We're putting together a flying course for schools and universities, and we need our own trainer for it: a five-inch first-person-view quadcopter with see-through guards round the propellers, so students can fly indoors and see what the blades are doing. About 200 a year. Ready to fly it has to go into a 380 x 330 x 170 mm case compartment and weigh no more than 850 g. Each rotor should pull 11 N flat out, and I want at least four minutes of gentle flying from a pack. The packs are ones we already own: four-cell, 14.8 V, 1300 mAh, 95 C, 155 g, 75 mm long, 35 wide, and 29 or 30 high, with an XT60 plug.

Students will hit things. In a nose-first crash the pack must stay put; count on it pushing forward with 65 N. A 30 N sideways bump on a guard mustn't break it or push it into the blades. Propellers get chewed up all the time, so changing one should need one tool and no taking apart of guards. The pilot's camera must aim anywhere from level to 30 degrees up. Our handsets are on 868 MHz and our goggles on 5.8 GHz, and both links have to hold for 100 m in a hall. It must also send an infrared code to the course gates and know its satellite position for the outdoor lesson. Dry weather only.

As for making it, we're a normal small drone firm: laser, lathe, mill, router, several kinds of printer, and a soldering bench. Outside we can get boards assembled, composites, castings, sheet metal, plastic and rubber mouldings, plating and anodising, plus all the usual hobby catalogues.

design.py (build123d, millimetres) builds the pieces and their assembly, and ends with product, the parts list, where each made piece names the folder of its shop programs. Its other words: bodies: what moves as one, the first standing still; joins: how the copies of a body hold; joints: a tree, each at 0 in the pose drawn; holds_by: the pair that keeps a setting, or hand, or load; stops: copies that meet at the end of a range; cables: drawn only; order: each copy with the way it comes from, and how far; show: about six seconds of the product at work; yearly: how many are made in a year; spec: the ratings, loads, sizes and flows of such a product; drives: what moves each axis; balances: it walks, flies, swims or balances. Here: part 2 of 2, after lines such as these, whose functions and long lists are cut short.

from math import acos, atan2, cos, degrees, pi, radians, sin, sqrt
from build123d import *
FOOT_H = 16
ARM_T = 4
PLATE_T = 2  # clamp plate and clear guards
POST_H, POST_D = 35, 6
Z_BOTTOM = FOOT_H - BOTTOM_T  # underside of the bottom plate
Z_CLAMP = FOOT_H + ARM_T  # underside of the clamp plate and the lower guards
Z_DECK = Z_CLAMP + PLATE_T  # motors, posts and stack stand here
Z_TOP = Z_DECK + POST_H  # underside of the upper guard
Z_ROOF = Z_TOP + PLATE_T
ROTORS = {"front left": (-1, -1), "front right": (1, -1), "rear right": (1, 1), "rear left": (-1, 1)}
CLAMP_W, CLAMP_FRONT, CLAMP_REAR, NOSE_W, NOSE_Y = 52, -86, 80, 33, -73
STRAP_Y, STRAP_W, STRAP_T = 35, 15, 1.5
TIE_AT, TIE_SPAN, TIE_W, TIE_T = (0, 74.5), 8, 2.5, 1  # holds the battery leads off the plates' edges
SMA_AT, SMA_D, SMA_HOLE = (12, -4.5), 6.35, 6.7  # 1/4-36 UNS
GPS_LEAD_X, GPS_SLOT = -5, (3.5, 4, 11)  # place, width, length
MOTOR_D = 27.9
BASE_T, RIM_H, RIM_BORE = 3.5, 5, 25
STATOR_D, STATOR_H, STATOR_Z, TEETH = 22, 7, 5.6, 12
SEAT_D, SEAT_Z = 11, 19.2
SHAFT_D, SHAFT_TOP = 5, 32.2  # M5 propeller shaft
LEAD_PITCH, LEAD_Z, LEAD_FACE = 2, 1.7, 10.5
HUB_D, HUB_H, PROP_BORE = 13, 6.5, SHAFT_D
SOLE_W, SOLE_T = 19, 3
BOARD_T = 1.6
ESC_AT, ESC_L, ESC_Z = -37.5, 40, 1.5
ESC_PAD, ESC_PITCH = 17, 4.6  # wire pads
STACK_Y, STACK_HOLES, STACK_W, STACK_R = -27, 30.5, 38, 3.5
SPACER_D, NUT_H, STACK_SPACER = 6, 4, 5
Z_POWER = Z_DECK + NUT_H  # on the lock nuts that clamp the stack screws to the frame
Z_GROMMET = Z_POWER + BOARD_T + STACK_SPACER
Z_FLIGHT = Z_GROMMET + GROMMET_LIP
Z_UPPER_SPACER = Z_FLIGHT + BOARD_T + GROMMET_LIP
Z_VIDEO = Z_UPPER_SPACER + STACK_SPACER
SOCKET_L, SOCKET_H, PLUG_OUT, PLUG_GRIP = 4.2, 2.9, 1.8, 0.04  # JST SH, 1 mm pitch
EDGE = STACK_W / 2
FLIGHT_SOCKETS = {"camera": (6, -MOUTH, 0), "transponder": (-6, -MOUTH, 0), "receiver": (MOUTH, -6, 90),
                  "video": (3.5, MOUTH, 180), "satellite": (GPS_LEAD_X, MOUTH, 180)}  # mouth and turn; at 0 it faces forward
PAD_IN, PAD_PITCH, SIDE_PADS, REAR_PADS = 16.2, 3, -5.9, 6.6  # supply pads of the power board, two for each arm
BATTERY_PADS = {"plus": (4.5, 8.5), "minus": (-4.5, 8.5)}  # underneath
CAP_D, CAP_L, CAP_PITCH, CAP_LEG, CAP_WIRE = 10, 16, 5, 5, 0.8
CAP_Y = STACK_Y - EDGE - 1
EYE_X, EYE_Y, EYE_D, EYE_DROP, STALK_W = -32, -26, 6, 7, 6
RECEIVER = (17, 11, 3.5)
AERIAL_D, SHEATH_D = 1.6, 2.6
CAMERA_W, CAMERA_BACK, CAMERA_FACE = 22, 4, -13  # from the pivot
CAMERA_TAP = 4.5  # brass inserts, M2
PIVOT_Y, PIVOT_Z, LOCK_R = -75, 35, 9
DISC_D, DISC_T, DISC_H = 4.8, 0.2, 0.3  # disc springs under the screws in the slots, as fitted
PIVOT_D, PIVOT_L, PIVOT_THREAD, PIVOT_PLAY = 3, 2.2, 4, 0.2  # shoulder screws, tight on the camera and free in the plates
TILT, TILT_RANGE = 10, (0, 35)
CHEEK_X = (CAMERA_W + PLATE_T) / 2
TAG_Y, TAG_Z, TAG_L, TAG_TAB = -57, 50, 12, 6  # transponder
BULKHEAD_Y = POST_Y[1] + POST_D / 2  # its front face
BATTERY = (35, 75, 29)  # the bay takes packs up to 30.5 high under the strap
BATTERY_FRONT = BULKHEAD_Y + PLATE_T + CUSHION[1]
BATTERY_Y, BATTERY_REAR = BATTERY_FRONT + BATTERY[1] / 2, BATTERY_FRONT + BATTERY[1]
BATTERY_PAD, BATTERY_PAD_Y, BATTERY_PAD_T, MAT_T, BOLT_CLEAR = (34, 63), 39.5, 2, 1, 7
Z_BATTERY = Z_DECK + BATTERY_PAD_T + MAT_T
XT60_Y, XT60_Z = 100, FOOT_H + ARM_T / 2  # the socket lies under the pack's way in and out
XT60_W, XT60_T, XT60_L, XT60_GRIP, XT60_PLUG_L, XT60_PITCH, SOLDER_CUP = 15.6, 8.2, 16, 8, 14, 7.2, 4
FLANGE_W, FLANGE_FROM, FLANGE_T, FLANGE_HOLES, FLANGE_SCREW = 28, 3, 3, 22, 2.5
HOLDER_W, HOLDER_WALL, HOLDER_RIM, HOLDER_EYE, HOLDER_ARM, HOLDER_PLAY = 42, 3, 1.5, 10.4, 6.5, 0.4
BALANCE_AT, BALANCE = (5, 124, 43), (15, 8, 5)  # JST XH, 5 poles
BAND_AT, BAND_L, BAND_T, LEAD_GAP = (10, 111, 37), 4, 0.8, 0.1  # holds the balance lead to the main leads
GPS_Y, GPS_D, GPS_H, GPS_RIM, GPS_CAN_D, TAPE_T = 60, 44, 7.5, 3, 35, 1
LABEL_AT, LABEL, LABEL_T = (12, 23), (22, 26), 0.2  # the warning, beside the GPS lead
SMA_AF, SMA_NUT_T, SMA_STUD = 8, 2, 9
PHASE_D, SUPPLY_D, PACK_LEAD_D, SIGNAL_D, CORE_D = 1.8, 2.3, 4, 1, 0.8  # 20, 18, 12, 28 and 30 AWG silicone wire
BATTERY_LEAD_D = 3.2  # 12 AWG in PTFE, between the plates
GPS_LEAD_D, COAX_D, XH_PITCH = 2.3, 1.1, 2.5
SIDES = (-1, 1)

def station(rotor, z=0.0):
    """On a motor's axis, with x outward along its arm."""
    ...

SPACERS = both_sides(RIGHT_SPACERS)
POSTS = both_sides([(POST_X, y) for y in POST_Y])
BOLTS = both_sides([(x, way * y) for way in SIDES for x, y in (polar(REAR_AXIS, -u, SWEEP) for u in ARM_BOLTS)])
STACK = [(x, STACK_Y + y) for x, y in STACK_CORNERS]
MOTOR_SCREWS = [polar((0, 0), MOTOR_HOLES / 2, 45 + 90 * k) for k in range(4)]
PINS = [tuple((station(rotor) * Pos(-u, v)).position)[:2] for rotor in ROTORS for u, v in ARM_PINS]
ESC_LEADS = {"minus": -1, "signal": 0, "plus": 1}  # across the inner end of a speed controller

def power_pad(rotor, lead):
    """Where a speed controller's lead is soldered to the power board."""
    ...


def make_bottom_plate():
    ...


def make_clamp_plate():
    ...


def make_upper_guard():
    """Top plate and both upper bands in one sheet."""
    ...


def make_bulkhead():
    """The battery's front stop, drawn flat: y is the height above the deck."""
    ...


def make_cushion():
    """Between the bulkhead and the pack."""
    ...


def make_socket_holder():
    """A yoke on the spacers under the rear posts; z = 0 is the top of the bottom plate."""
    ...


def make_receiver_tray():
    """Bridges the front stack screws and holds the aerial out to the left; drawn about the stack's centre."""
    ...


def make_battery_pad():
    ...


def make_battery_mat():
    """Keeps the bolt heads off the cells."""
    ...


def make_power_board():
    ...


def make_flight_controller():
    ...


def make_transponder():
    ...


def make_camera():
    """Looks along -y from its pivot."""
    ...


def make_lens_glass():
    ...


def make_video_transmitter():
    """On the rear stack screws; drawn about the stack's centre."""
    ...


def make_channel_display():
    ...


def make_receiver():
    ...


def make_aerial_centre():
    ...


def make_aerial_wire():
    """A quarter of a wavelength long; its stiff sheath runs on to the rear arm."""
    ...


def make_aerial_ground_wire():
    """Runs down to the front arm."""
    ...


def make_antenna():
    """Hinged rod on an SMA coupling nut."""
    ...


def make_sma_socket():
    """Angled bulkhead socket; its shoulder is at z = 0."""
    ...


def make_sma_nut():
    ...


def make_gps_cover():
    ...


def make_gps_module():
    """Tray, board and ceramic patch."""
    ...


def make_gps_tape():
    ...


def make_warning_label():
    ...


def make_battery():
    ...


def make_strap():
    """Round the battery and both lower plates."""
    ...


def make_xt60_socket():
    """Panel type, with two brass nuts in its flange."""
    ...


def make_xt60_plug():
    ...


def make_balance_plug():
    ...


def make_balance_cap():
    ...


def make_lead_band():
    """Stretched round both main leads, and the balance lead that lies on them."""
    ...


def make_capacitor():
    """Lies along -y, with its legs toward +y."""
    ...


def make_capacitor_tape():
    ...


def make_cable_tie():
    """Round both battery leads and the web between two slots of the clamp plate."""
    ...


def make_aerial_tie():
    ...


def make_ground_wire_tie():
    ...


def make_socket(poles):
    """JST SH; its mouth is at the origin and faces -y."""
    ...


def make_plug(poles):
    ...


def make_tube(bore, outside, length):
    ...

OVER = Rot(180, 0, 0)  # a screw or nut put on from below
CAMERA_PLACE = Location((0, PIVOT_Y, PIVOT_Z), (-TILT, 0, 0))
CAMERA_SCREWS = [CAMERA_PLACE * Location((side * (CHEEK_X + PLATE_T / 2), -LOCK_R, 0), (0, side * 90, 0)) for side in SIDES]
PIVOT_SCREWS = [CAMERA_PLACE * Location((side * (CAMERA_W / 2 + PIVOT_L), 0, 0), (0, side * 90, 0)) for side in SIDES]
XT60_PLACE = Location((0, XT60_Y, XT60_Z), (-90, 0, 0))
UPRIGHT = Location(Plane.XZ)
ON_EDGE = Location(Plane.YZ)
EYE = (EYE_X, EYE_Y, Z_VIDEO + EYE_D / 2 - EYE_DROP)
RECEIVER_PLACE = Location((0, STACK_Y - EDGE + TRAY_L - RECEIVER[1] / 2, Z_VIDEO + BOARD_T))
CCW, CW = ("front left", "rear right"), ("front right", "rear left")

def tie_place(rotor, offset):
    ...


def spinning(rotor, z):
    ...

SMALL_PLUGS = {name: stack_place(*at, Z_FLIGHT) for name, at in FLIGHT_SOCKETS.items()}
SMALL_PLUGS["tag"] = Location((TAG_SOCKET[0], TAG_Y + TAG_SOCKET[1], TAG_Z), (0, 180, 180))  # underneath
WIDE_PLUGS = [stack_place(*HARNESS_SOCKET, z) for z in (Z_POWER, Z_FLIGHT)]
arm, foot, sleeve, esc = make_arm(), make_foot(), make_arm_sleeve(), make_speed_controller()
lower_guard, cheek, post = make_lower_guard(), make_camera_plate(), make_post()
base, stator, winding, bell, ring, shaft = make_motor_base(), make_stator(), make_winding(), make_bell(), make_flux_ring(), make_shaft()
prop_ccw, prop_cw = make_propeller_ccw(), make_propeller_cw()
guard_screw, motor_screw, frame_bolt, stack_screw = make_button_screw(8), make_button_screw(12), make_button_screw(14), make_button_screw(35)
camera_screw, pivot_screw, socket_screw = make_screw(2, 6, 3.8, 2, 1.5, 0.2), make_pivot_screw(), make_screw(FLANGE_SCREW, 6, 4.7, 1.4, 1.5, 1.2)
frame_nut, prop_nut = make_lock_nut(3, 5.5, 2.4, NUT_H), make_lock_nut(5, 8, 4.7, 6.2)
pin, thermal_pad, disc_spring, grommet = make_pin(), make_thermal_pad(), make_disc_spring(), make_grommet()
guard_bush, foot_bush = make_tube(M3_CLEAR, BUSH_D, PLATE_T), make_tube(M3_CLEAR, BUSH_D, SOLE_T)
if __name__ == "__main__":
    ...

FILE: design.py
    plate_spacer, stack_spacer = make_tube(3, SPACER_D, ARM_T), make_tube(3, SPACER_D, STACK_SPACER)
    small_socket, small_plug, wide_socket, wide_plug = make_socket(4), make_plug(4), make_socket(8), make_plug(8)
    assembly = Compound(children=[
        Location((0, 0, Z_BOTTOM)) * make_bottom_plate(),  # Bottom plate-1
        Location((0, 0, Z_CLAMP)) * make_clamp_plate(),  # Clamp plate-1
        *[station(r, FOOT_H) * arm for r in ROTORS],  # Arm
        *[Location((x, y, Z_BOTTOM)) * pin for x, y in PINS],  # Arm pin
        *[station(r, FOOT_H) * foot for r in ROTORS],  # Foot
        *[station(r, FOOT_H - SOLE_T) * Pos(x, y) * foot_bush for r in ROTORS for x, y in MOTOR_SCREWS],  # Foot bush
        *[station(r, Z_CLAMP) * Pos(x, y) * guard_bush for r in ROTORS for x, y in MOTOR_SCREWS],  # Guard bush
        *[station(r, Z_CLAMP) * Pos(ESC_AT, 0) * thermal_pad for r in ROTORS],  # Thermal pad
        *[station(r, Z_CLAMP) * Pos(ESC_AT, 0) * sleeve for r in ROTORS],  # Arm sleeve
        *[station(r, Z_CLAMP + ESC_Z) * Pos(ESC_AT, 0) * esc for r in ROTORS],  # Speed controller
        *[Location((x, y, Z_DECK)) * frame_bolt for x, y in BOLTS],  # Arm bolt
        *[Location((x, y, Z_BOTTOM)) * OVER * frame_nut for x, y in BOLTS],  # Arm nut
        *[Location((x, y, FOOT_H)) * plate_spacer for x, y in POSTS + STACK],  # Plate spacer
        Location((0, 0, Z_DECK), (0, 180, 0)) * lower_guard,  # Lower guard-1
        Location((0, 0, Z_CLAMP)) * lower_guard,  # Lower guard-2
        Location((0, 0, Z_TOP)) * make_upper_guard(),  # Upper guard-1
        *[Location((x, y, Z_DECK)) * post for x, y in SPACERS],  # Guard spacer
        *[Location((x, y, Z_DECK)) * post for x, y in POSTS],  # Post
        *[Location((x, y, Z_CLAMP)) * OVER * guard_screw for x, y in SPACERS],  # Lower guard screw
        *[Location((x, y, Z_ROOF)) * guard_screw for x, y in SPACERS + POSTS],  # Upper guard screw
        *[Location((x, y, Z_BOTTOM)) * OVER * frame_bolt for x, y in POSTS],  # Post screw
        *[station(r, Z_DECK) * base for r in ROTORS],  # Motor base
        *[station(r, Z_DECK) * stator for r in ROTORS],  # Stator
        *[station(r, Z_DECK) * winding for r in ROTORS],  # Winding
        *[spinning(r, 0) * bell for r in ROTORS],  # Bell
        *[spinning(r, 0) * ring for r in ROTORS],  # Flux ring
        *[spinning(r, 0) * shaft for r in ROTORS],  # Shaft
        *[station(r, FOOT_H - SOLE_T) * Pos(x, y) * OVER * motor_screw for r in ROTORS for x, y in MOTOR_SCREWS],  # Motor screw
        *[spinning(r, SEAT_Z) * prop_ccw for r in CCW],  # Propeller CCW
        *[spinning(r, SEAT_Z) * prop_cw for r in CW],  # Propeller CW
        *[spinning(r, SEAT_Z + HUB_H) * prop_nut for r in CCW],  # Red propeller nut
        *[spinning(r, SEAT_Z + HUB_H) * prop_nut for r in CW],  # Black propeller nut
        *[Location((x, y, Z_BOTTOM)) * OVER * stack_screw for x, y in STACK],  # Stack screw
        *[Location((x, y, Z_DECK)) * frame_nut for x, y in STACK],  # Deck nut
        Location((0, STACK_Y, Z_POWER)) * make_power_board(),  # Power board-1
        Location((0, CAP_Y - CAP_L / 2, Z_DECK)) * make_capacitor_tape(),  # Capacitor tape-1
        Location((0, CAP_Y, Z_DECK + TAPE_T + CAP_D / 2)) * make_capacitor(),  # Capacitor-1
        *[Location((x, y, z)) * stack_spacer for z in (Z_POWER + BOARD_T, Z_UPPER_SPACER) for x, y in STACK],  # Stack spacer
        *[Location((x, y, Z_GROMMET)) * grommet for x, y in STACK],  # Grommet
        Location((0, STACK_Y, Z_FLIGHT)) * make_flight_controller(),  # Flight controller-1
        *[place * small_socket for place in SMALL_PLUGS.values()],  # Signal socket
        *[place * small_plug for place in SMALL_PLUGS.values()],  # Signal plug
        *[place * wide_socket for place in WIDE_PLUGS],  # Harness socket
        *[place * wide_plug for place in WIDE_PLUGS],  # Harness plug
        Location((0, STACK_Y, Z_VIDEO)) * make_video_transmitter(),  # Video transmitter-1
        Location((0, STACK_Y, Z_VIDEO)) * make_channel_display(),  # Channel display-1
        Location((0, STACK_Y, Z_VIDEO)) * make_receiver_tray(),  # Receiver tray-1
        RECEIVER_PLACE * make_receiver(),  # Receiver-1
        Location(EYE) * make_aerial_centre(),  # Aerial centre-1
        Location(EYE) * make_aerial_wire(),  # Aerial wire-1
        Location(EYE) * make_aerial_ground_wire(),  # Aerial ground wire-1
        tie_place("rear left", SHEATH_D / 2) * make_aerial_tie(),  # Aerial tie-1
        tie_place("front left", -AERIAL_D / 2) * make_ground_wire_tie(),  # Ground wire tie-1
        *[Location((x, y, Z_VIDEO + BOARD_T)) * frame_nut for x, y in STACK],  # Stack nut
        *[Location((side * CHEEK_X - PLATE_T / 2, 0, 0)) * ON_EDGE * cheek for side in SIDES],  # Camera plate
        CAMERA_PLACE * make_camera(),  # Camera-1
        CAMERA_PLACE * make_lens_glass(),  # Lens glass-1
        *[place * disc_spring for place in CAMERA_SCREWS],  # Disc spring
        *[place * Pos(0, 0, DISC_H) * camera_screw for place in CAMERA_SCREWS],  # Camera screw
        *[place * pivot_screw for place in PIVOT_SCREWS],  # Pivot screw
        Location((0, TAG_Y, TAG_Z)) * make_transponder(),  # Transponder-1
        Location((*SMA_AT, Z_TOP)) * make_sma_socket(),  # Antenna socket-1
        Location((*SMA_AT, Z_ROOF)) * make_sma_nut(),  # Antenna nut-1
        Location((*SMA_AT, Z_ROOF + SMA_NUT_T)) * make_antenna(),  # Antenna-1
        Location((0, GPS_Y, Z_ROOF)) * make_gps_tape(),  # Foam tape-1
        Location((*LABEL_AT, Z_ROOF)) * make_warning_label(),  # Warning label-1
        Location((0, GPS_Y, Z_ROOF + TAPE_T)) * make_gps_module(),  # GPS module-1
        Location((0, GPS_Y, Z_ROOF + TAPE_T)) * make_gps_cover(),  # GPS cover-1
        Location((*TIE_AT, Z_DECK)) * make_cable_tie(),  # Cable tie-1
        Location((0, BATTERY_PAD_Y, Z_DECK)) * make_battery_pad(),  # Battery pad-1
        Location((0, BATTERY_PAD_Y, Z_DECK + BATTERY_PAD_T)) * make_battery_mat(),  # Battery mat-1
        Location((0, BULKHEAD_Y + PLATE_T, Z_DECK)) * UPRIGHT * make_bulkhead(),  # Bulkhead-1
        Location((0, BATTERY_FRONT, Z_BATTERY + BATTERY[2] / 2)) * UPRIGHT * make_cushion(),  # Cushion-1
        Location((0, BATTERY_Y, Z_BATTERY)) * make_battery(),  # Battery-1
        Location((0, STRAP_Y, Z_BOTTOM)) * make_strap(),  # Battery strap-1
        Location((0, 0, FOOT_H)) * make_socket_holder(),  # Socket holder-1
        XT60_PLACE * make_xt60_socket(),  # Battery socket-1
        *[XT60_PLACE * Pos(side * FLANGE_HOLES / 2, 0, FLANGE_FROM + FLANGE_T + HOLDER_WALL) * socket_screw for side in SIDES],  # Socket screw
        XT60_PLACE * Pos(0, 0, XT60_L) * make_xt60_plug(),  # Battery plug-1
        Location(BALANCE_AT) * make_balance_plug(),  # Balance plug-1
        Location(BALANCE_AT) * make_balance_cap(),  # Balance cap-1
        Location(BAND_AT) * make_lead_band(),  # Lead band-1
    ])


# ---------------------------------------------------------------- product

def copies(name, *span):
    """copies("Arm", 4) are the first four; copies("Arm", 2, 3) the second and third."""
    first, last = span if len(span) == 2 else (1, span[0])
    return [f"{name}-{k}" for k in range(first, last + 1)]


def thread(male, d, pitch, start, end):
    return {"male": male, "d": d, "pitch": pitch, "from": list(start), "to": list(end)}


def made(folder, material, finish, **more):
    return {"folder": folder, "material": material, "finish": finish, **more}


def unit(name, material, finish, grams, **more):
    return {"bought": name, "material": material, "finish": finish, "grams": grams, **more}


def black(name):
    return {"bought": name, "finish": "blackened steel"}


FRAME = ("aluminium 7075-T6", "#141416 anodised")
CLEAR = ("PC", "clear")
MOTOR = "brushless racing motor 2207, 2450 KV, 16.8 V 40 A, balanced, shaft M5"
CAMERA = "FPV camera 22 mm, 600 lines, 2.5 mm lens, 5 V 0.5 W"
VIDEO = "video transmitter 5.8 GHz 25 to 200 mW, 7 to 24 V 2 W"
AERIAL = "quarter-wave aerial 868 MHz with counterpoise and coaxial lead"
GPS = "GPS receiver module M8N in a round case, 5 V 0.2 W"
POST = unit("nylon round spacer M3 x 35, threaded, outside 6", "PA6", "white plastic", 0.9, threads=[thread(False, 3, 0.5, (0, 0, 0), (0, 0, POST_H))])
TIE = unit("cable tie 2.5 x 100", "PA6", "black plastic", 0.2, flexible=True)

PIECES = {
    "Bottom plate": made("bottom_plate", *FRAME),
    "Clamp plate": made("clamp_plate", *FRAME),
    "Arm": made("arm", *FRAME),
    "Lower guard": made("lower_guard", *CLEAR),
    "Upper guard": made("upper_guard", *CLEAR),
    "Camera plate": made("camera_plate", *CLEAR),
    "Foot": made("foot", "TPU", "#1846b4 plastic"),
    "Arm sleeve": made("arm_sleeve", "silicone", "black rubber"),
    "Receiver tray": made("receiver_tray", "PETG", "black plastic"),
    "Bulkhead": made("bulkhead", *CLEAR),
    "Cushion": made("cushion", "foam", "black foam"),
    "Socket holder": made("socket_holder", "PA12", "black plastic"),
    "Battery pad": made("battery_pad", "rubber", "black rubber"),
    "Battery mat": made("battery_mat", "rubber", "black rubber"),
    "Power board": made("power_board", "FR4", "black"),
    "Flight controller": made("flight_controller", "FR4", "black"),
    "Speed controller": made("speed_controller", "FR4", "black"),
    "Transponder": made("transponder", "FR4", "purple"),
    "Motor base": unit(MOTOR, "aluminium 7075", "#b0162c anodised", 4.6, threads=[thread(False, 3, 0.5, (x, y, 0), (x, y, BASE_T)) for x, y in MOTOR_SCREWS]),
    "Stator": unit(MOTOR, "silicon steel", "dark green paint", 8.4),
    "Winding": unit(MOTOR, "copper", "copper", 5.5),
    "Bell": unit(MOTOR, "aluminium 7075", "#b0162c anodised", 2.5),
    "Flux ring": unit(MOTOR, "steel", "blackened steel", 9),
    "Shaft": unit(MOTOR, "steel", "stainless steel", 3, threads=[thread(True, SHAFT_D, 0.8, (0, 0, SEAT_Z), (0, 0, SHAFT_TOP))]),
    "Propeller CCW": unit("propeller 5 x 3 inch, three blades, anticlockwise, bore 5, balanced", "PC", "black plastic", 3),
    "Propeller CW": unit("propeller 5 x 3 inch, three blades, clockwise, bore 5, balanced", "PC", "black plastic", 3),
    "Red propeller nut": {"bought": "ISO7040 M5", "finish": "#b0162c anodised"},
    "Black propeller nut": black("ISO7040 M5"),
    "Motor screw": black("ISO7380 M3x12"),
    "Arm bolt": black("ISO7380 M3x14"),
    "Post screw": black("ISO7380 M3x14"),
    "Lower guard screw": black("ISO7380 M3x8"),
    "Upper guard screw": black("ISO7380 M3x8"),
    "Stack screw": black("ISO7380 M3x35"),  # threaded up to the head
    "Camera screw": black("ISO4762 M2x6"),
    "Pivot screw": unit("shoulder screw 3 x 2.2, M2", "steel", "blackened steel", 0.4, threads=[thread(True, 2, 0.4, (0, 0, -PIVOT_L), (0, 0, -PIVOT_L - PIVOT_THREAD))]),
    "Socket screw": black("ISO7380 M2.5x6"),
    "Arm pin": {"bought": "ISO2338 2.5x5"},
    "Disc spring": unit("disc spring 4.8 x 2.2 x 0.2, free height 0.4, 50 N at 0.3", "spring steel", "blackened steel", 0.02),
    "Arm nut": {"bought": "ISO10511 M3"},
    "Deck nut": {"bought": "ISO10511 M3"},
    "Stack nut": {"bought": "ISO10511 M3"},
    "Guard spacer": POST,
    "Post": POST,
    "Plate spacer": unit("aluminium round spacer M3 x 4, threaded, outside 6", "aluminium", "black anodised", 0.23, threads=[thread(False, 3, 0.5, (0, 0, 0), (0, 0, ARM_T))]),
    "Guard bush": unit("aluminium round spacer M3 x 2, plain, outside 4.5", "aluminium", "aluminium", 0.04),
    "Foot bush": unit("aluminium round spacer M3 x 3, plain, outside 4.5", "aluminium", "aluminium", 0.06),
    "Stack spacer": unit("nylon round spacer M3 x 5, threaded, outside 6", "PA6", "black plastic", 0.12, threads=[thread(False, 3, 0.5, (0, 0, 0), (0, 0, STACK_SPACER))]),
    "Grommet": unit("damping grommet M3 for a 4 mm hole, 1.6 mm board", "silicone", "red rubber", 0.1),
    "Capacitor": unit("electrolytic capacitor 470 uF 35 V, low ESR, 10 x 16", "aluminium", "black plastic", 2),
    "Signal socket": unit("JST SH socket, 4 poles, side entry", "PA6", "#e8e2d0 plastic", 0.1),
    "Signal plug": unit("JST SH plug, 4 poles, keyed", "PA6", "white plastic", 0.05),
    "Harness socket": unit("JST SH socket, 8 poles, side entry", "PA6", "#e8e2d0 plastic", 0.2),
    "Harness plug": unit("JST SH plug, 8 poles, keyed", "PA6", "white plastic", 0.1),
    "Video transmitter": unit(VIDEO, "FR4", "#202226 plastic", 8),
    "Channel display": unit(VIDEO, "PC", "#3c64ff plastic", 0.3),
    "Receiver": unit("radio receiver 868 MHz, serial output, 5 V 0.3 W", "FR4", "black plastic", 1.5),
    "Aerial centre": unit(AERIAL, "copper", "black plastic", 0.4),
    "Aerial wire": unit(AERIAL, "PVC", "#a01c38 plastic", 0.7),
    "Aerial ground wire": unit(AERIAL, "PVC", "black plastic", 0.2, flexible=True),
    "Camera": unit(CAMERA, "ABS", "black plastic", 8.5, threads=[thread(False, 2, 0.4, (side * CAMERA_W / 2, y, 0), (side * (CAMERA_W / 2 - CAMERA_TAP), y, 0)) for side in SIDES for y in (0, -LOCK_R)]),
    "Lens glass": unit(CAMERA, "glass", "#101828 plastic", 0.2),
    "Antenna socket": unit("SMA bulkhead socket, angled, with coaxial lead", "brass", "brass", 3, threads=[thread(True, SMA_D, 0.706, (0, 0, 0), (0, 0, SMA_STUD))]),
    "Antenna nut": unit("SMA panel nut 1/4-36", "brass", "brass", 0.4, threads=[thread(False, SMA_D, 0.706, (0, 0, 0), (0, 0, SMA_NUT_T))]),
    "Antenna": unit("rod antenna 5.8 GHz 2 dBi, hinged, SMA", "PC", "black plastic", 7, threads=[thread(False, SMA_D, 0.706, (0, 0, 0), (0, 0, 5.5))]),
    "Foam tape": unit("double-sided foam tape disc 31 x 1", "foam", "black foam", 0.3),
    "Warning label": unit("printed vinyl label 22 x 26, DISARM AND PULL THE PLUG BEFORE REACHING IN", "PVC", "#f2c318 plastic", 0.2),
    "Capacitor tape": unit("double-sided foam tape 6 x 12 x 1", "foam", "black foam", 0.02),
    "Thermal pad": unit("thermal pad 13.5 x 40 x 1.5, silicone putty on polyimide film, 3 W/mK, insulating", "silicone", "black rubber", 2),
    "Cable tie": TIE,
    "Aerial tie": TIE,
    "Ground wire tie": TIE,
    "Lead band": unit("silicone band, inside 6, 4 wide", "silicone", "black rubber", 0.1),
    "GPS module": unit(GPS, "ABS", "#1c2a20 plastic", 10),
    "GPS cover": unit(GPS, "ABS", "#dfe2e6 plastic", 3),
    "Battery": unit("lithium polymer battery pack 4S 14.8 V 1300 mAh 95 C with balance lead", "lithium polymer", "#b41c28 plastic", 155),
    "Battery strap": unit("hook-and-loop strap 15 x 200", "fabric", "#8c1820 fabric", 3, flexible=True),
    "Battery socket": unit("XT60 panel connector, male, keyed, 60 A, 180 A peak", "PA6", "#e0a818 plastic", 4.5,
                           threads=[thread(False, FLANGE_SCREW, 0.45, (side * FLANGE_HOLES / 2, 0, FLANGE_FROM), (side * FLANGE_HOLES / 2, 0, FLANGE_FROM + FLANGE_T)) for side in SIDES]),
    "Battery plug": unit("XT60 connector with sheath, female, keyed, 60 A, 180 A peak", "PA6", "#e0a818 plastic", 3.5),
    "Balance plug": unit("JST XH plug, 5 poles", "PA6", "white plastic", 0.5),
    "Balance cap": unit("cap for a JST XH plug, 5 poles", "PP", "#1c3c8c plastic", 0.4),
}


def propeller(rotor):
    if rotor in CCW:
        return f"Propeller CCW-{CCW.index(rotor) + 1}", f"Red propeller nut-{CCW.index(rotor) + 1}"
    return f"Propeller CW-{CW.index(rotor) + 1}", f"Black propeller nut-{CW.index(rotor) + 1}"


NUMBERED = list(enumerate(ROTORS, 1))
BODIES = {"frame": ["Bottom plate-1"], "camera": ["Camera-1", "Lens glass-1", *copies("Camera screw", 2), *copies("Disc spring", 2), *copies("Pivot screw", 2)]}
JOINS = [["Capacitor-1", "Power board-1", "solder"], ["Harness socket-1", "Power board-1", "solder"], ["Harness socket-2", "Flight controller-1", "solder"],
         *[[name, "Flight controller-1", "solder"] for name in copies("Signal socket", 5)], ["Signal socket-6", "Transponder-1", "solder"],
         *[[f"{kind} plug-{k}", f"{kind} socket-{k}", "press"] for kind, count in (("Signal", 6), ("Harness", 2), ("Battery", 1)) for k in range(1, count + 1)],
         ["Balance cap-1", "Balance plug-1", "press"],
         ["Receiver-1", "Receiver tray-1", "glue"], ["Aerial centre-1", "Receiver tray-1", "glue"],
         ["Foam tape-1", "Upper guard-1", "glue"], ["Warning label-1", "Upper guard-1", "glue"], ["GPS module-1", "Foam tape-1", "glue"], ["Capacitor tape-1", "Clamp plate-1", "glue"],
         ["Capacitor-1", "Capacitor tape-1", "glue"], ["Battery pad-1", "Clamp plate-1", "glue"], ["Battery mat-1", "Battery pad-1", "glue"],
         ["Cushion-1", "Bulkhead-1", "glue"], *[[name, "Bottom plate-1", "press"] for name in copies("Arm pin", 8)],
         ["Aerial tie-1", "Arm-4", "tie"], ["Aerial tie-1", "Aerial wire-1", "tie"], ["Ground wire tie-1", "Arm-1", "tie"], ["Ground wire tie-1", "Aerial ground wire-1", "tie"],
         ["Battery strap-1", "Battery-1", "tie"], ["Battery strap-1", "Bottom plate-1", "tie"], ["Cable tie-1", "Clamp plate-1", "tie"]]
for k, rotor in NUMBERED:
    BODIES[rotor] = [*[f"{name}-{k}" for name in ("Bell", "Flux ring", "Shaft")], *propeller(rotor)]
    JOINS += [[f"Arm sleeve-{k}", f"Arm-{k}", "press"], [f"Speed controller-{k}", f"Arm sleeve-{k}", "press"],  # the sleeve is stretched over both
              [f"Thermal pad-{k}", f"Arm-{k}", "glue"], *[[name, f"Foot-{k}", "press"] for name in copies("Foot bush", 4 * k - 3, 4 * k)]]

ABOVE, BELOW, AHEAD, BEHIND, LEFT, RIGHT = [0, 0, 1], [0, 0, -1], [0, -1, 0], [0, 1, 0], [-1, 0, 0], [1, 0, 0]


def put(names, way=None, travel=40):
    names = [names] if isinstance(names, str) else list(names)
    return {"put": names, "from": list(way), "travel": travel} if way else {"put": names}


def along(place, x, y, z):
    """A direction of a placed piece, in the product."""
    return [round(v, 4) for v in (place * Pos(x, y, z)).position - place.position]


def foot_steps(k):
    return {"group": f"foot {k}", "steps": [put(f"Foot-{k}"), put(copies("Foot bush", 4 * k - 3, 4 * k), ABOVE)]}


def arm_steps(k, rotor):
    inboard = along(station(rotor), -1, 0, 0)
    return {"group": f"arm {k}", "steps": [put(f"Arm-{k}"), put(f"Thermal pad-{k}", ABOVE), put(f"Speed controller-{k}", ABOVE), put(f"Arm sleeve-{k}", inboard, 75)]}


ORDER = [
    *[step for k, rotor in NUMBERED for step in (foot_steps(k), arm_steps(k, rotor))],
    {"group": "power", "steps": [put("Power board-1"), put(["Harness socket-1", "Capacitor-1"], ABOVE), put("Harness plug-1", LEFT)]},
    {"group": "flight", "steps": [put("Flight controller-1"), put(["Harness socket-2", *copies("Signal socket", 5)], ABOVE), put(copies("Grommet", 4), ABOVE)]},
    {"group": "tray", "steps": [put("Receiver tray-1"), put("Receiver-1", ABOVE), put(["Aerial centre-1", "Aerial wire-1"], BEHIND),
                                {"put": ["Aerial ground wire-1"], "in_place": "threaded"}]},
    {"group": "tag", "steps": [put("Transponder-1"), put("Signal socket-6", BELOW), put("Signal plug-6", BEHIND)]},
    {"group": "nose", "steps": [put(["Camera-1", "Lens glass-1"]), put("Camera plate-1", LEFT), put(["Pivot screw-1", "Disc spring-1"], LEFT), put("Camera screw-1", LEFT),
                                put("@tag", RIGHT), put("Camera plate-2", RIGHT), put(["Pivot screw-2", "Disc spring-2"], RIGHT), put("Camera screw-2", RIGHT)]},
    {"group": "inlet", "steps": [put("Socket holder-1"), put("Battery socket-1", AHEAD), put(copies("Socket screw", 2), BEHIND)]},
    {"group": "stop", "steps": [put("Bulkhead-1"), put("Cushion-1", BEHIND)]},
    {"group": "roof", "steps": [put("Upper guard-1"), put("Antenna socket-1", BELOW), put("Antenna nut-1", ABOVE), put(["Foam tape-1", "Warning label-1"], ABOVE), put(["GPS module-1", "GPS cover-1"], ABOVE)]},
    put("Bottom plate-1"),
    put(copies("Arm pin", 8), ABOVE),
    # The spacers are run down on their screws, so that all that follows drops over fixed pins and studs
    put([*copies("Stack screw", 4), *copies("Post screw", 6)], BELOW),
    put(copies("Plate spacer", 10), ABOVE),
    *[put(f"@arm {k}", ABOVE) for k, _ in NUMBERED],
    put("@inlet", ABOVE),  # with both battery leads soldered to it
    put("Clamp plate-1", ABOVE),
    put(copies("Deck nut", 4), ABOVE),
    put(copies("Arm bolt", 8), ABOVE),
    put(copies("Arm nut", 8), BELOW),
    put(copies("Lower guard", 2), ABOVE),
    put(copies("Guard bush", 16), ABOVE),
    *[put([f"{name}-{k}" for name in ("Motor base", "Stator", "Winding", "Bell", "Flux ring", "Shaft")], ABOVE) for k, _ in NUMBERED],
    *[put(f"@foot {k}", BELOW) for k, _ in NUMBERED],
    put(copies("Motor screw", 16), BELOW),
    put("Capacitor tape-1", ABOVE),
    put("@power", ABOVE),
    {"put": ["Cable tie-1"], "in_place": "tied"},
    put(copies("Stack spacer", 4), ABOVE),
    put("@flight", ABOVE),
    put("Signal plug-3", RIGHT, 8),
    put("Harness plug-2", LEFT, 8),
    put("Signal plug-4", BEHIND, 8),
    put(copies("Stack spacer", 5, 8), ABOVE),
    put(["Video transmitter-1", "Channel display-1"], ABOVE),
    put("@tray", ABOVE),
    put(copies("Stack nut", 4), ABOVE),
    {"put": ["Aerial tie-1", "Ground wire tie-1"], "in_place": "tied"},
    put(copies("Signal plug", 2), AHEAD, 8),  # while the nose is held ahead of the frame on its leads
    {"put": ["@nose"], "path": [[0, 0, 3], [0, -30, 0]]},
    put("Battery pad-1", ABOVE),
    put("Battery mat-1", ABOVE),
    put(copies("Post", 6), ABOVE),
    put(copies("Lower guard screw", 12), BELOW),
    put(copies("Guard spacer", 12), ABOVE),
    put("Signal plug-5", BEHIND, 8),  # this and the coaxial plug go in while the roof is held above on its leads
    put("@stop", ABOVE),
    put("@roof", ABOVE),
    put(copies("Upper guard screw", 18), ABOVE),
    put("Antenna-1", ABOVE),
    put([propeller(r)[0] for r in ROTORS], ABOVE),
    put([propeller(r)[1] for r in ROTORS], ABOVE),
    put("Battery-1", BEHIND, 100),
    {"put": ["Battery strap-1"], "in_place": "threaded"},
    put("Battery plug-1", BEHIND, 12),
    put("Balance plug-1", BEHIND),
    put("Balance cap-1", BEHIND),
    {"put": ["Lead band-1"], "in_place": "tied"},
]


def point(place, at, way, body="frame"):
    """A point of a cable and its direction there, given on a placed piece."""
    return [body, [round(v, 2) for v in (place * Pos(*at)).position], along(place, *Vector(way).normalized())]


def free(at, way):
    return point(Location(), at, way)


def cable(d, colour, *through):
    return {"d": d, "finish": f"{colour} rubber", "through": list(through)}


def plugged(place, across=0.0, leaving=True):
    return point(place, (across, -PLUG_OUT, SOCKET_H / 2), (0, -1 if leaving else 1, 0))


def cores(poles, colours, way):
    """The wires of a lead side by side, from the first pole on; way gives the points of the wire that lies so far off the middle."""
    return [cable(CORE_D, colour, *way(k - (poles - 1) / 2)) for k, colour in enumerate(colours.split())]


def arm_cables(rotor):
    """Three phases from the winding to the speed controller, and its supply and signal from the power board."""
    (sx, sy), place = ROTORS[rotor], station(rotor)
    top, inboard = Z_CLAMP + ESC_Z + BOARD_T, (-1, 0, 0)
    leads = [cable(PHASE_D, "black", *[point(place, (-u, k * LEAD_PITCH, Z_DECK + LEAD_Z), inboard) for u in (LEAD_FACE, MOTOR_D / 2 - 1)],
                   point(place, (ESC_AT + ESC_PAD, k * ESC_PITCH, top + PHASE_D / 2), inboard)) for k in (-1, 0, 1)]
    for lead, k in ESC_LEADS.items():
        d, colour = {"plus": (SUPPLY_D, "red"), "minus": (SUPPLY_D, "black"), "signal": (SIGNAL_D, "white")}[lead]
        (x, y), z = power_pad(rotor, lead), Z_POWER + BOARD_T + d / 2
        way = [point(place, (ESC_AT - ESC_PAD, k * ESC_PITCH, top + d / 2), inboard), point(place, (ESC_AT - ESC_L / 2, k * ESC_PITCH, top + d / 2), inboard)]
        if sy < 0:
            if lead == "signal":
                way += [free((sx * PAD_IN, STACK_Y + y - 0.5, z + SUPPLY_D), (-sx, 0.5, 0)), free((x, STACK_Y + y, z), (-sx, 0, -0.8))]
            else:
                way += [free((x, STACK_Y + y, z), (-sx, 0.9, 0))]
        else:
            level = Z_POWER + BOARD_T + SUPPLY_D / 2 + (1 + sx * k) * (SUPPLY_D + SIGNAL_D) / 2
            way += [free((sx * 21, 38, level), (0, -1, 0)), free((sx * 21, 12, level), (0, -1, 0)), free((sx * 18.3, 2.6, level), (-sx * (0.7 + 0.1 * sx * k), -0.8, 0))]
            if lead == "signal":
                way += [free((sx * 12.5, STACK_Y + PAD_IN + 2, level + SIGNAL_D), (-sx * 0.3, -1, 0)), free((x, STACK_Y + y, z), (0, -1, -0.8))]
            else:
                way += [free((x, STACK_Y + y, z), (-sx * (0.6 + 0.1 * sx * k), -1, 0))]
        leads.append(cable(d, colour, *way))
    return leads


def battery_cables(side, colour):
    """One pole: from the pack round the tail into the plug, and from the socket between the arm roots to the power board."""
    pole, tied = side * XT60_PITCH / 2, BAND_AT[0] + side * (PACK_LEAD_D + LEAD_GAP) / 2
    x, y = BATTERY_PADS["plus" if side > 0 else "minus"]
    loop = {-1: [((5, 143, 25), (1, 0.3, 0.7)), ((22, 135, 37), (0.2, -1, 0.2))],
            1: [((16, 142, 20), (1, 0, 0.25)), ((28, 129, 29), (-0.2, -1, 0.5))]}[side]
    return [cable(PACK_LEAD_D, colour, point(XT60_PLACE, (pole, 0, XT60_L + XT60_PLUG_L - SOLDER_CUP), ABOVE), *[free(*p) for p in loop],
                  free((tied, *BAND_AT[1:]), AHEAD), free((tied, BATTERY_REAR, BAND_AT[2]), AHEAD)),
            cable(BATTERY_LEAD_D, colour, point(XT60_PLACE, (pole, 0, SOLDER_CUP), BELOW), free((side * 1.8, CLAMP_REAR, XT60_Z), AHEAD),
                  free((side * 1.8, 2, XT60_Z), AHEAD), free((x, STACK_Y + y, Z_POWER - BATTERY_LEAD_D / 2), AHEAD))]


def camera_lead(k):
    """One slack turn, for the tilt and for fitting the nose."""
    x, y, z, r = FLIGHT_SOCKETS["camera"][0] + k, -56, Z_FLIGHT + BOARD_T + SOCKET_H / 2, 4.5
    return [plugged(SMALL_PLUGS["camera"], k), free((x + 1, y, z), AHEAD), free((x + 1, y - r, z + r), ABOVE), free((x - 1, y, z + 2 * r), BEHIND),
            free((x - 4, y + r, z + r), BELOW), free((x - 4, y, z), AHEAD), point(CAMERA_PLACE, (x, CAMERA_BACK + 1.5, 3), AHEAD, "camera")]


def transponder_lead(k):
    """Folded under the transponder, and long enough to be plugged before the nose is fitted."""
    start, end = plugged(SMALL_PLUGS["transponder"], k), plugged(SMALL_PLUGS["tag"], k, False)
    x, _, z = start[1]
    r = (end[1][2] - z) / 4
    return [start, free((x, -60.5, z), AHEAD), free((x, -60.5 - r, z + r), ABOVE), free((x, -60.5, z + 2 * r), BEHIND),
            free((x, -50, z + 2 * r), BEHIND), free((x, -50 + r, z + 3 * r), ABOVE), free((x, -50, z + 4 * r), AHEAD), end]


LOOP_R = (Z_FLIGHT - Z_POWER) / 2  # of a lead from one level of the stack to the next
STACK_PLACE = Location((0, STACK_Y, Z_VIDEO + BOARD_T))
Z_GPS_LEAD, Z_SLACK = Z_ROOF + TAPE_T + 1.2, Z_TOP - 3.5  # on the roof, and the spare length under it

# Rails
#   Battery, 14.8 V (16.8 V full), 10 A in hover: XT60, 12 AWG leads, shunt, power board. Pulling the XT60 cuts every drive.
#   The flight controller reads the shunt and holds the four drives together to 100 A for 3 s and 60 A after that; the pack gives 123 A.
#   As on all racing aircraft the pack and the motor rail have no fuse or cut-out; the flight controller measures the pack and warns in the video.
#   Battery to each speed controller, 25 A at full thrust, and 40 A for the tenth of a second in which a rotor speeds up: 18 AWG pair from the power board.
#   Battery through a 2 A fuse on the power board: the 5 V converter, and by harness and flight controller the video transmitter, 0.15 A.
#   5 V, 0.4 A of the 1 A that a harness pole bears: flight controller, and on to camera, receiver, GPS and transponder.
#   10 V: a zener and follower on each speed controller, for its gate driver.
#   3.3 V: regulators on flight and speed controllers. USB feeds only the flight controller's, through one of two diodes.
# Drives and sensors
#   Each motor: three 20 AWG phases from its speed controller, which reads the back voltage; no encoder and no brake.
#   Each speed controller: white signal lead from the power board, fed by the flight controller through the harness.
#   Shunt: its amplifier on the power board reports through the harness, 10 mV an ampere.
#   Camera, video transmitter, receiver (it carries the arming switch), GPS and transponder: each has a lead to a four-pole socket of the flight controller.
CABLES = [
    *[lead for rotor in ROTORS for lead in arm_cables(rotor)],
    *battery_cables(1, "red"), *battery_cables(-1, "black"),
    *cores(5, "black red red red red", lambda k: [
        *[free((BAND_AT[0] + k, y, BAND_AT[2] + (PACK_LEAD_D + CORE_D) / 2 + LEAD_GAP), BEHIND) for y in (BATTERY_REAR, BAND_AT[1] + BAND_L / 2)],
        point(Location(BALANCE_AT), (XH_PITCH * k, -BALANCE[1] / 2, 0), BEHIND)]),
    *cores(8, "red black red yellow white white white white", lambda k: [
        plugged(WIDE_PLUGS[0], k), *[point(WIDE_PLUGS[0], (k, -PLUG_OUT - out, SOCKET_H / 2 + up), way)
                                     for out, up, way in ((5, -1.5, AHEAD), (9, 2.5, ABOVE), (4, 2 * LOOP_R, BEHIND))], plugged(WIDE_PLUGS[1], k, False)]),
    *cores(4, "red black yellow", camera_lead),
    *cores(4, "red black white", transponder_lead),
    *cores(4, "red black white yellow", lambda k: [
        plugged(SMALL_PLUGS["receiver"], k), point(SMALL_PLUGS["receiver"], (k, -PLUG_OUT - LOOP_R, SOCKET_H / 2 + LOOP_R), ABOVE),
        point(SMALL_PLUGS["receiver"], (k, -PLUG_OUT, SOCKET_H / 2 + 2 * LOOP_R), (0, 1, 0)), point(RECEIVER_PLACE, (RECEIVER[0] / 2, 2.5 + k, RECEIVER[2] / 2), LEFT)]),
    *cores(4, "red black yellow white", lambda k: [
        plugged(SMALL_PLUGS["video"], k), point(SMALL_PLUGS["video"], (k, -PLUG_OUT - LOOP_R, SOCKET_H / 2 + LOOP_R), ABOVE),
        point(STACK_PLACE, (FLIGHT_SOCKETS["video"][0] - k, EDGE, SOCKET_H / 2), AHEAD)]),
    # Both leads to the roof have a loop that lets it be lifted 50 mm
    cable(GPS_LEAD_D, "black", free((-3, GPS_Y - GPS_CAN_D / 2, Z_GPS_LEAD), AHEAD), free((GPS_LEAD_X, 11, Z_GPS_LEAD - 0.5), AHEAD), free((GPS_LEAD_X, 3.5, Z_TOP + 0.5), (0, -1, -0.8)),
          free((-1, -11, Z_SLACK), (0.2, -1, 0)), free((0, -26, Z_SLACK), AHEAD), free((-7.5, -33.5, Z_SLACK), LEFT), free((-15, -26, Z_SLACK), BEHIND),
          free((-15, -9, Z_SLACK), BEHIND), free((-11, 0.5, 45), (0.4, 0, -1)), plugged(SMALL_PLUGS["satellite"], leaving=False)),
    cable(COAX_D, "black", point(STACK_PLACE, (9.5, 3, 2.5), AHEAD), free((9, -32, 50), (0, -1, 0.4)), free((8, -42, 52), AHEAD), free((13, -47, 52), RIGHT), free((18, -42, 52), BEHIND),
          free((18, -24, 52), BEHIND), free((SMA_AT[0], SMA_AT[1] - 2.75, Z_TOP - 5), BEHIND)),
    cable(COAX_D, "black", point(RECEIVER_PLACE, (-RECEIVER[0] / 2, 3, 1.5), LEFT), free((-21, -24.5, 45), (-1, 0.5, -0.4)), point(Location(EYE), (SHEATH_D / 2, STALK_W / 2 + 0.7, 0), LEFT)),
]


def turning(turns):
    return {rotor: 360 * turns * (1 if rotor in CCW else -1) for rotor in ROTORS}


product = {
    "name": "Five-inch FPV training quadcopter with clear guards",
    "yearly": 200,
    "pieces": PIECES,
    "bodies": BODIES,
    "joins": JOINS,
    "joints": [*[{"name": rotor, "type": "hinge", "on": "frame", "moves": rotor, "at": list(station(rotor, Z_DECK + STATOR_Z).position), "axis": ABOVE} for rotor in ROTORS],
               {"name": "camera tilt", "type": "hinge", "on": "frame", "moves": "camera", "at": [0, PIVOT_Y, PIVOT_Z], "axis": LEFT,
                "range": [angle - TILT for angle in TILT_RANGE], "holds_by": ["Disc spring-1", "Camera plate-1"]}],
    "stops": [{"joint": "camera tilt", "at": angle - TILT, "between": ["Camera screw-1", "Camera plate-1"]} for angle in TILT_RANGE],
    # 3.9 mN m an ampere: 0.09 N m at 25 A and 0.15 N m at 40 A; 27,000 rpm at full thrust
    "drives": [{"joint": rotor, "by": [f"Stator-{k}", f"Flux ring-{k}"], "rated": 0.09, "peak": 0.15, "speed": 162000, "brake": False} for k, rotor in NUMBERED],
    "balances": True,
    "cables": CABLES,
    "order": ORDER,
    "show": [{"move": {"camera tilt": 20}, "seconds": 1}, {"move": turning(1), "seconds": 1.5}, {"move": turning(9), "seconds": 3, "steady": True},
             {"move": {**turning(10), "camera tilt": 0}, "seconds": 1}],
    "spec": {"grams": 650, "volts": 14.8,
             "loads": [*[{"on": f"Motor base-{k}", "newtons": 11, "way": ABOVE} for k, _ in NUMBERED],  # full thrust
                       {"on": "Bulkhead-1", "newtons": 65, "way": AHEAD},  # the pack, when the nose hits a wall
                       {"on": "Guard spacer-2", "newtons": 30, "way": RIGHT}]},  # a bump against a wall
}
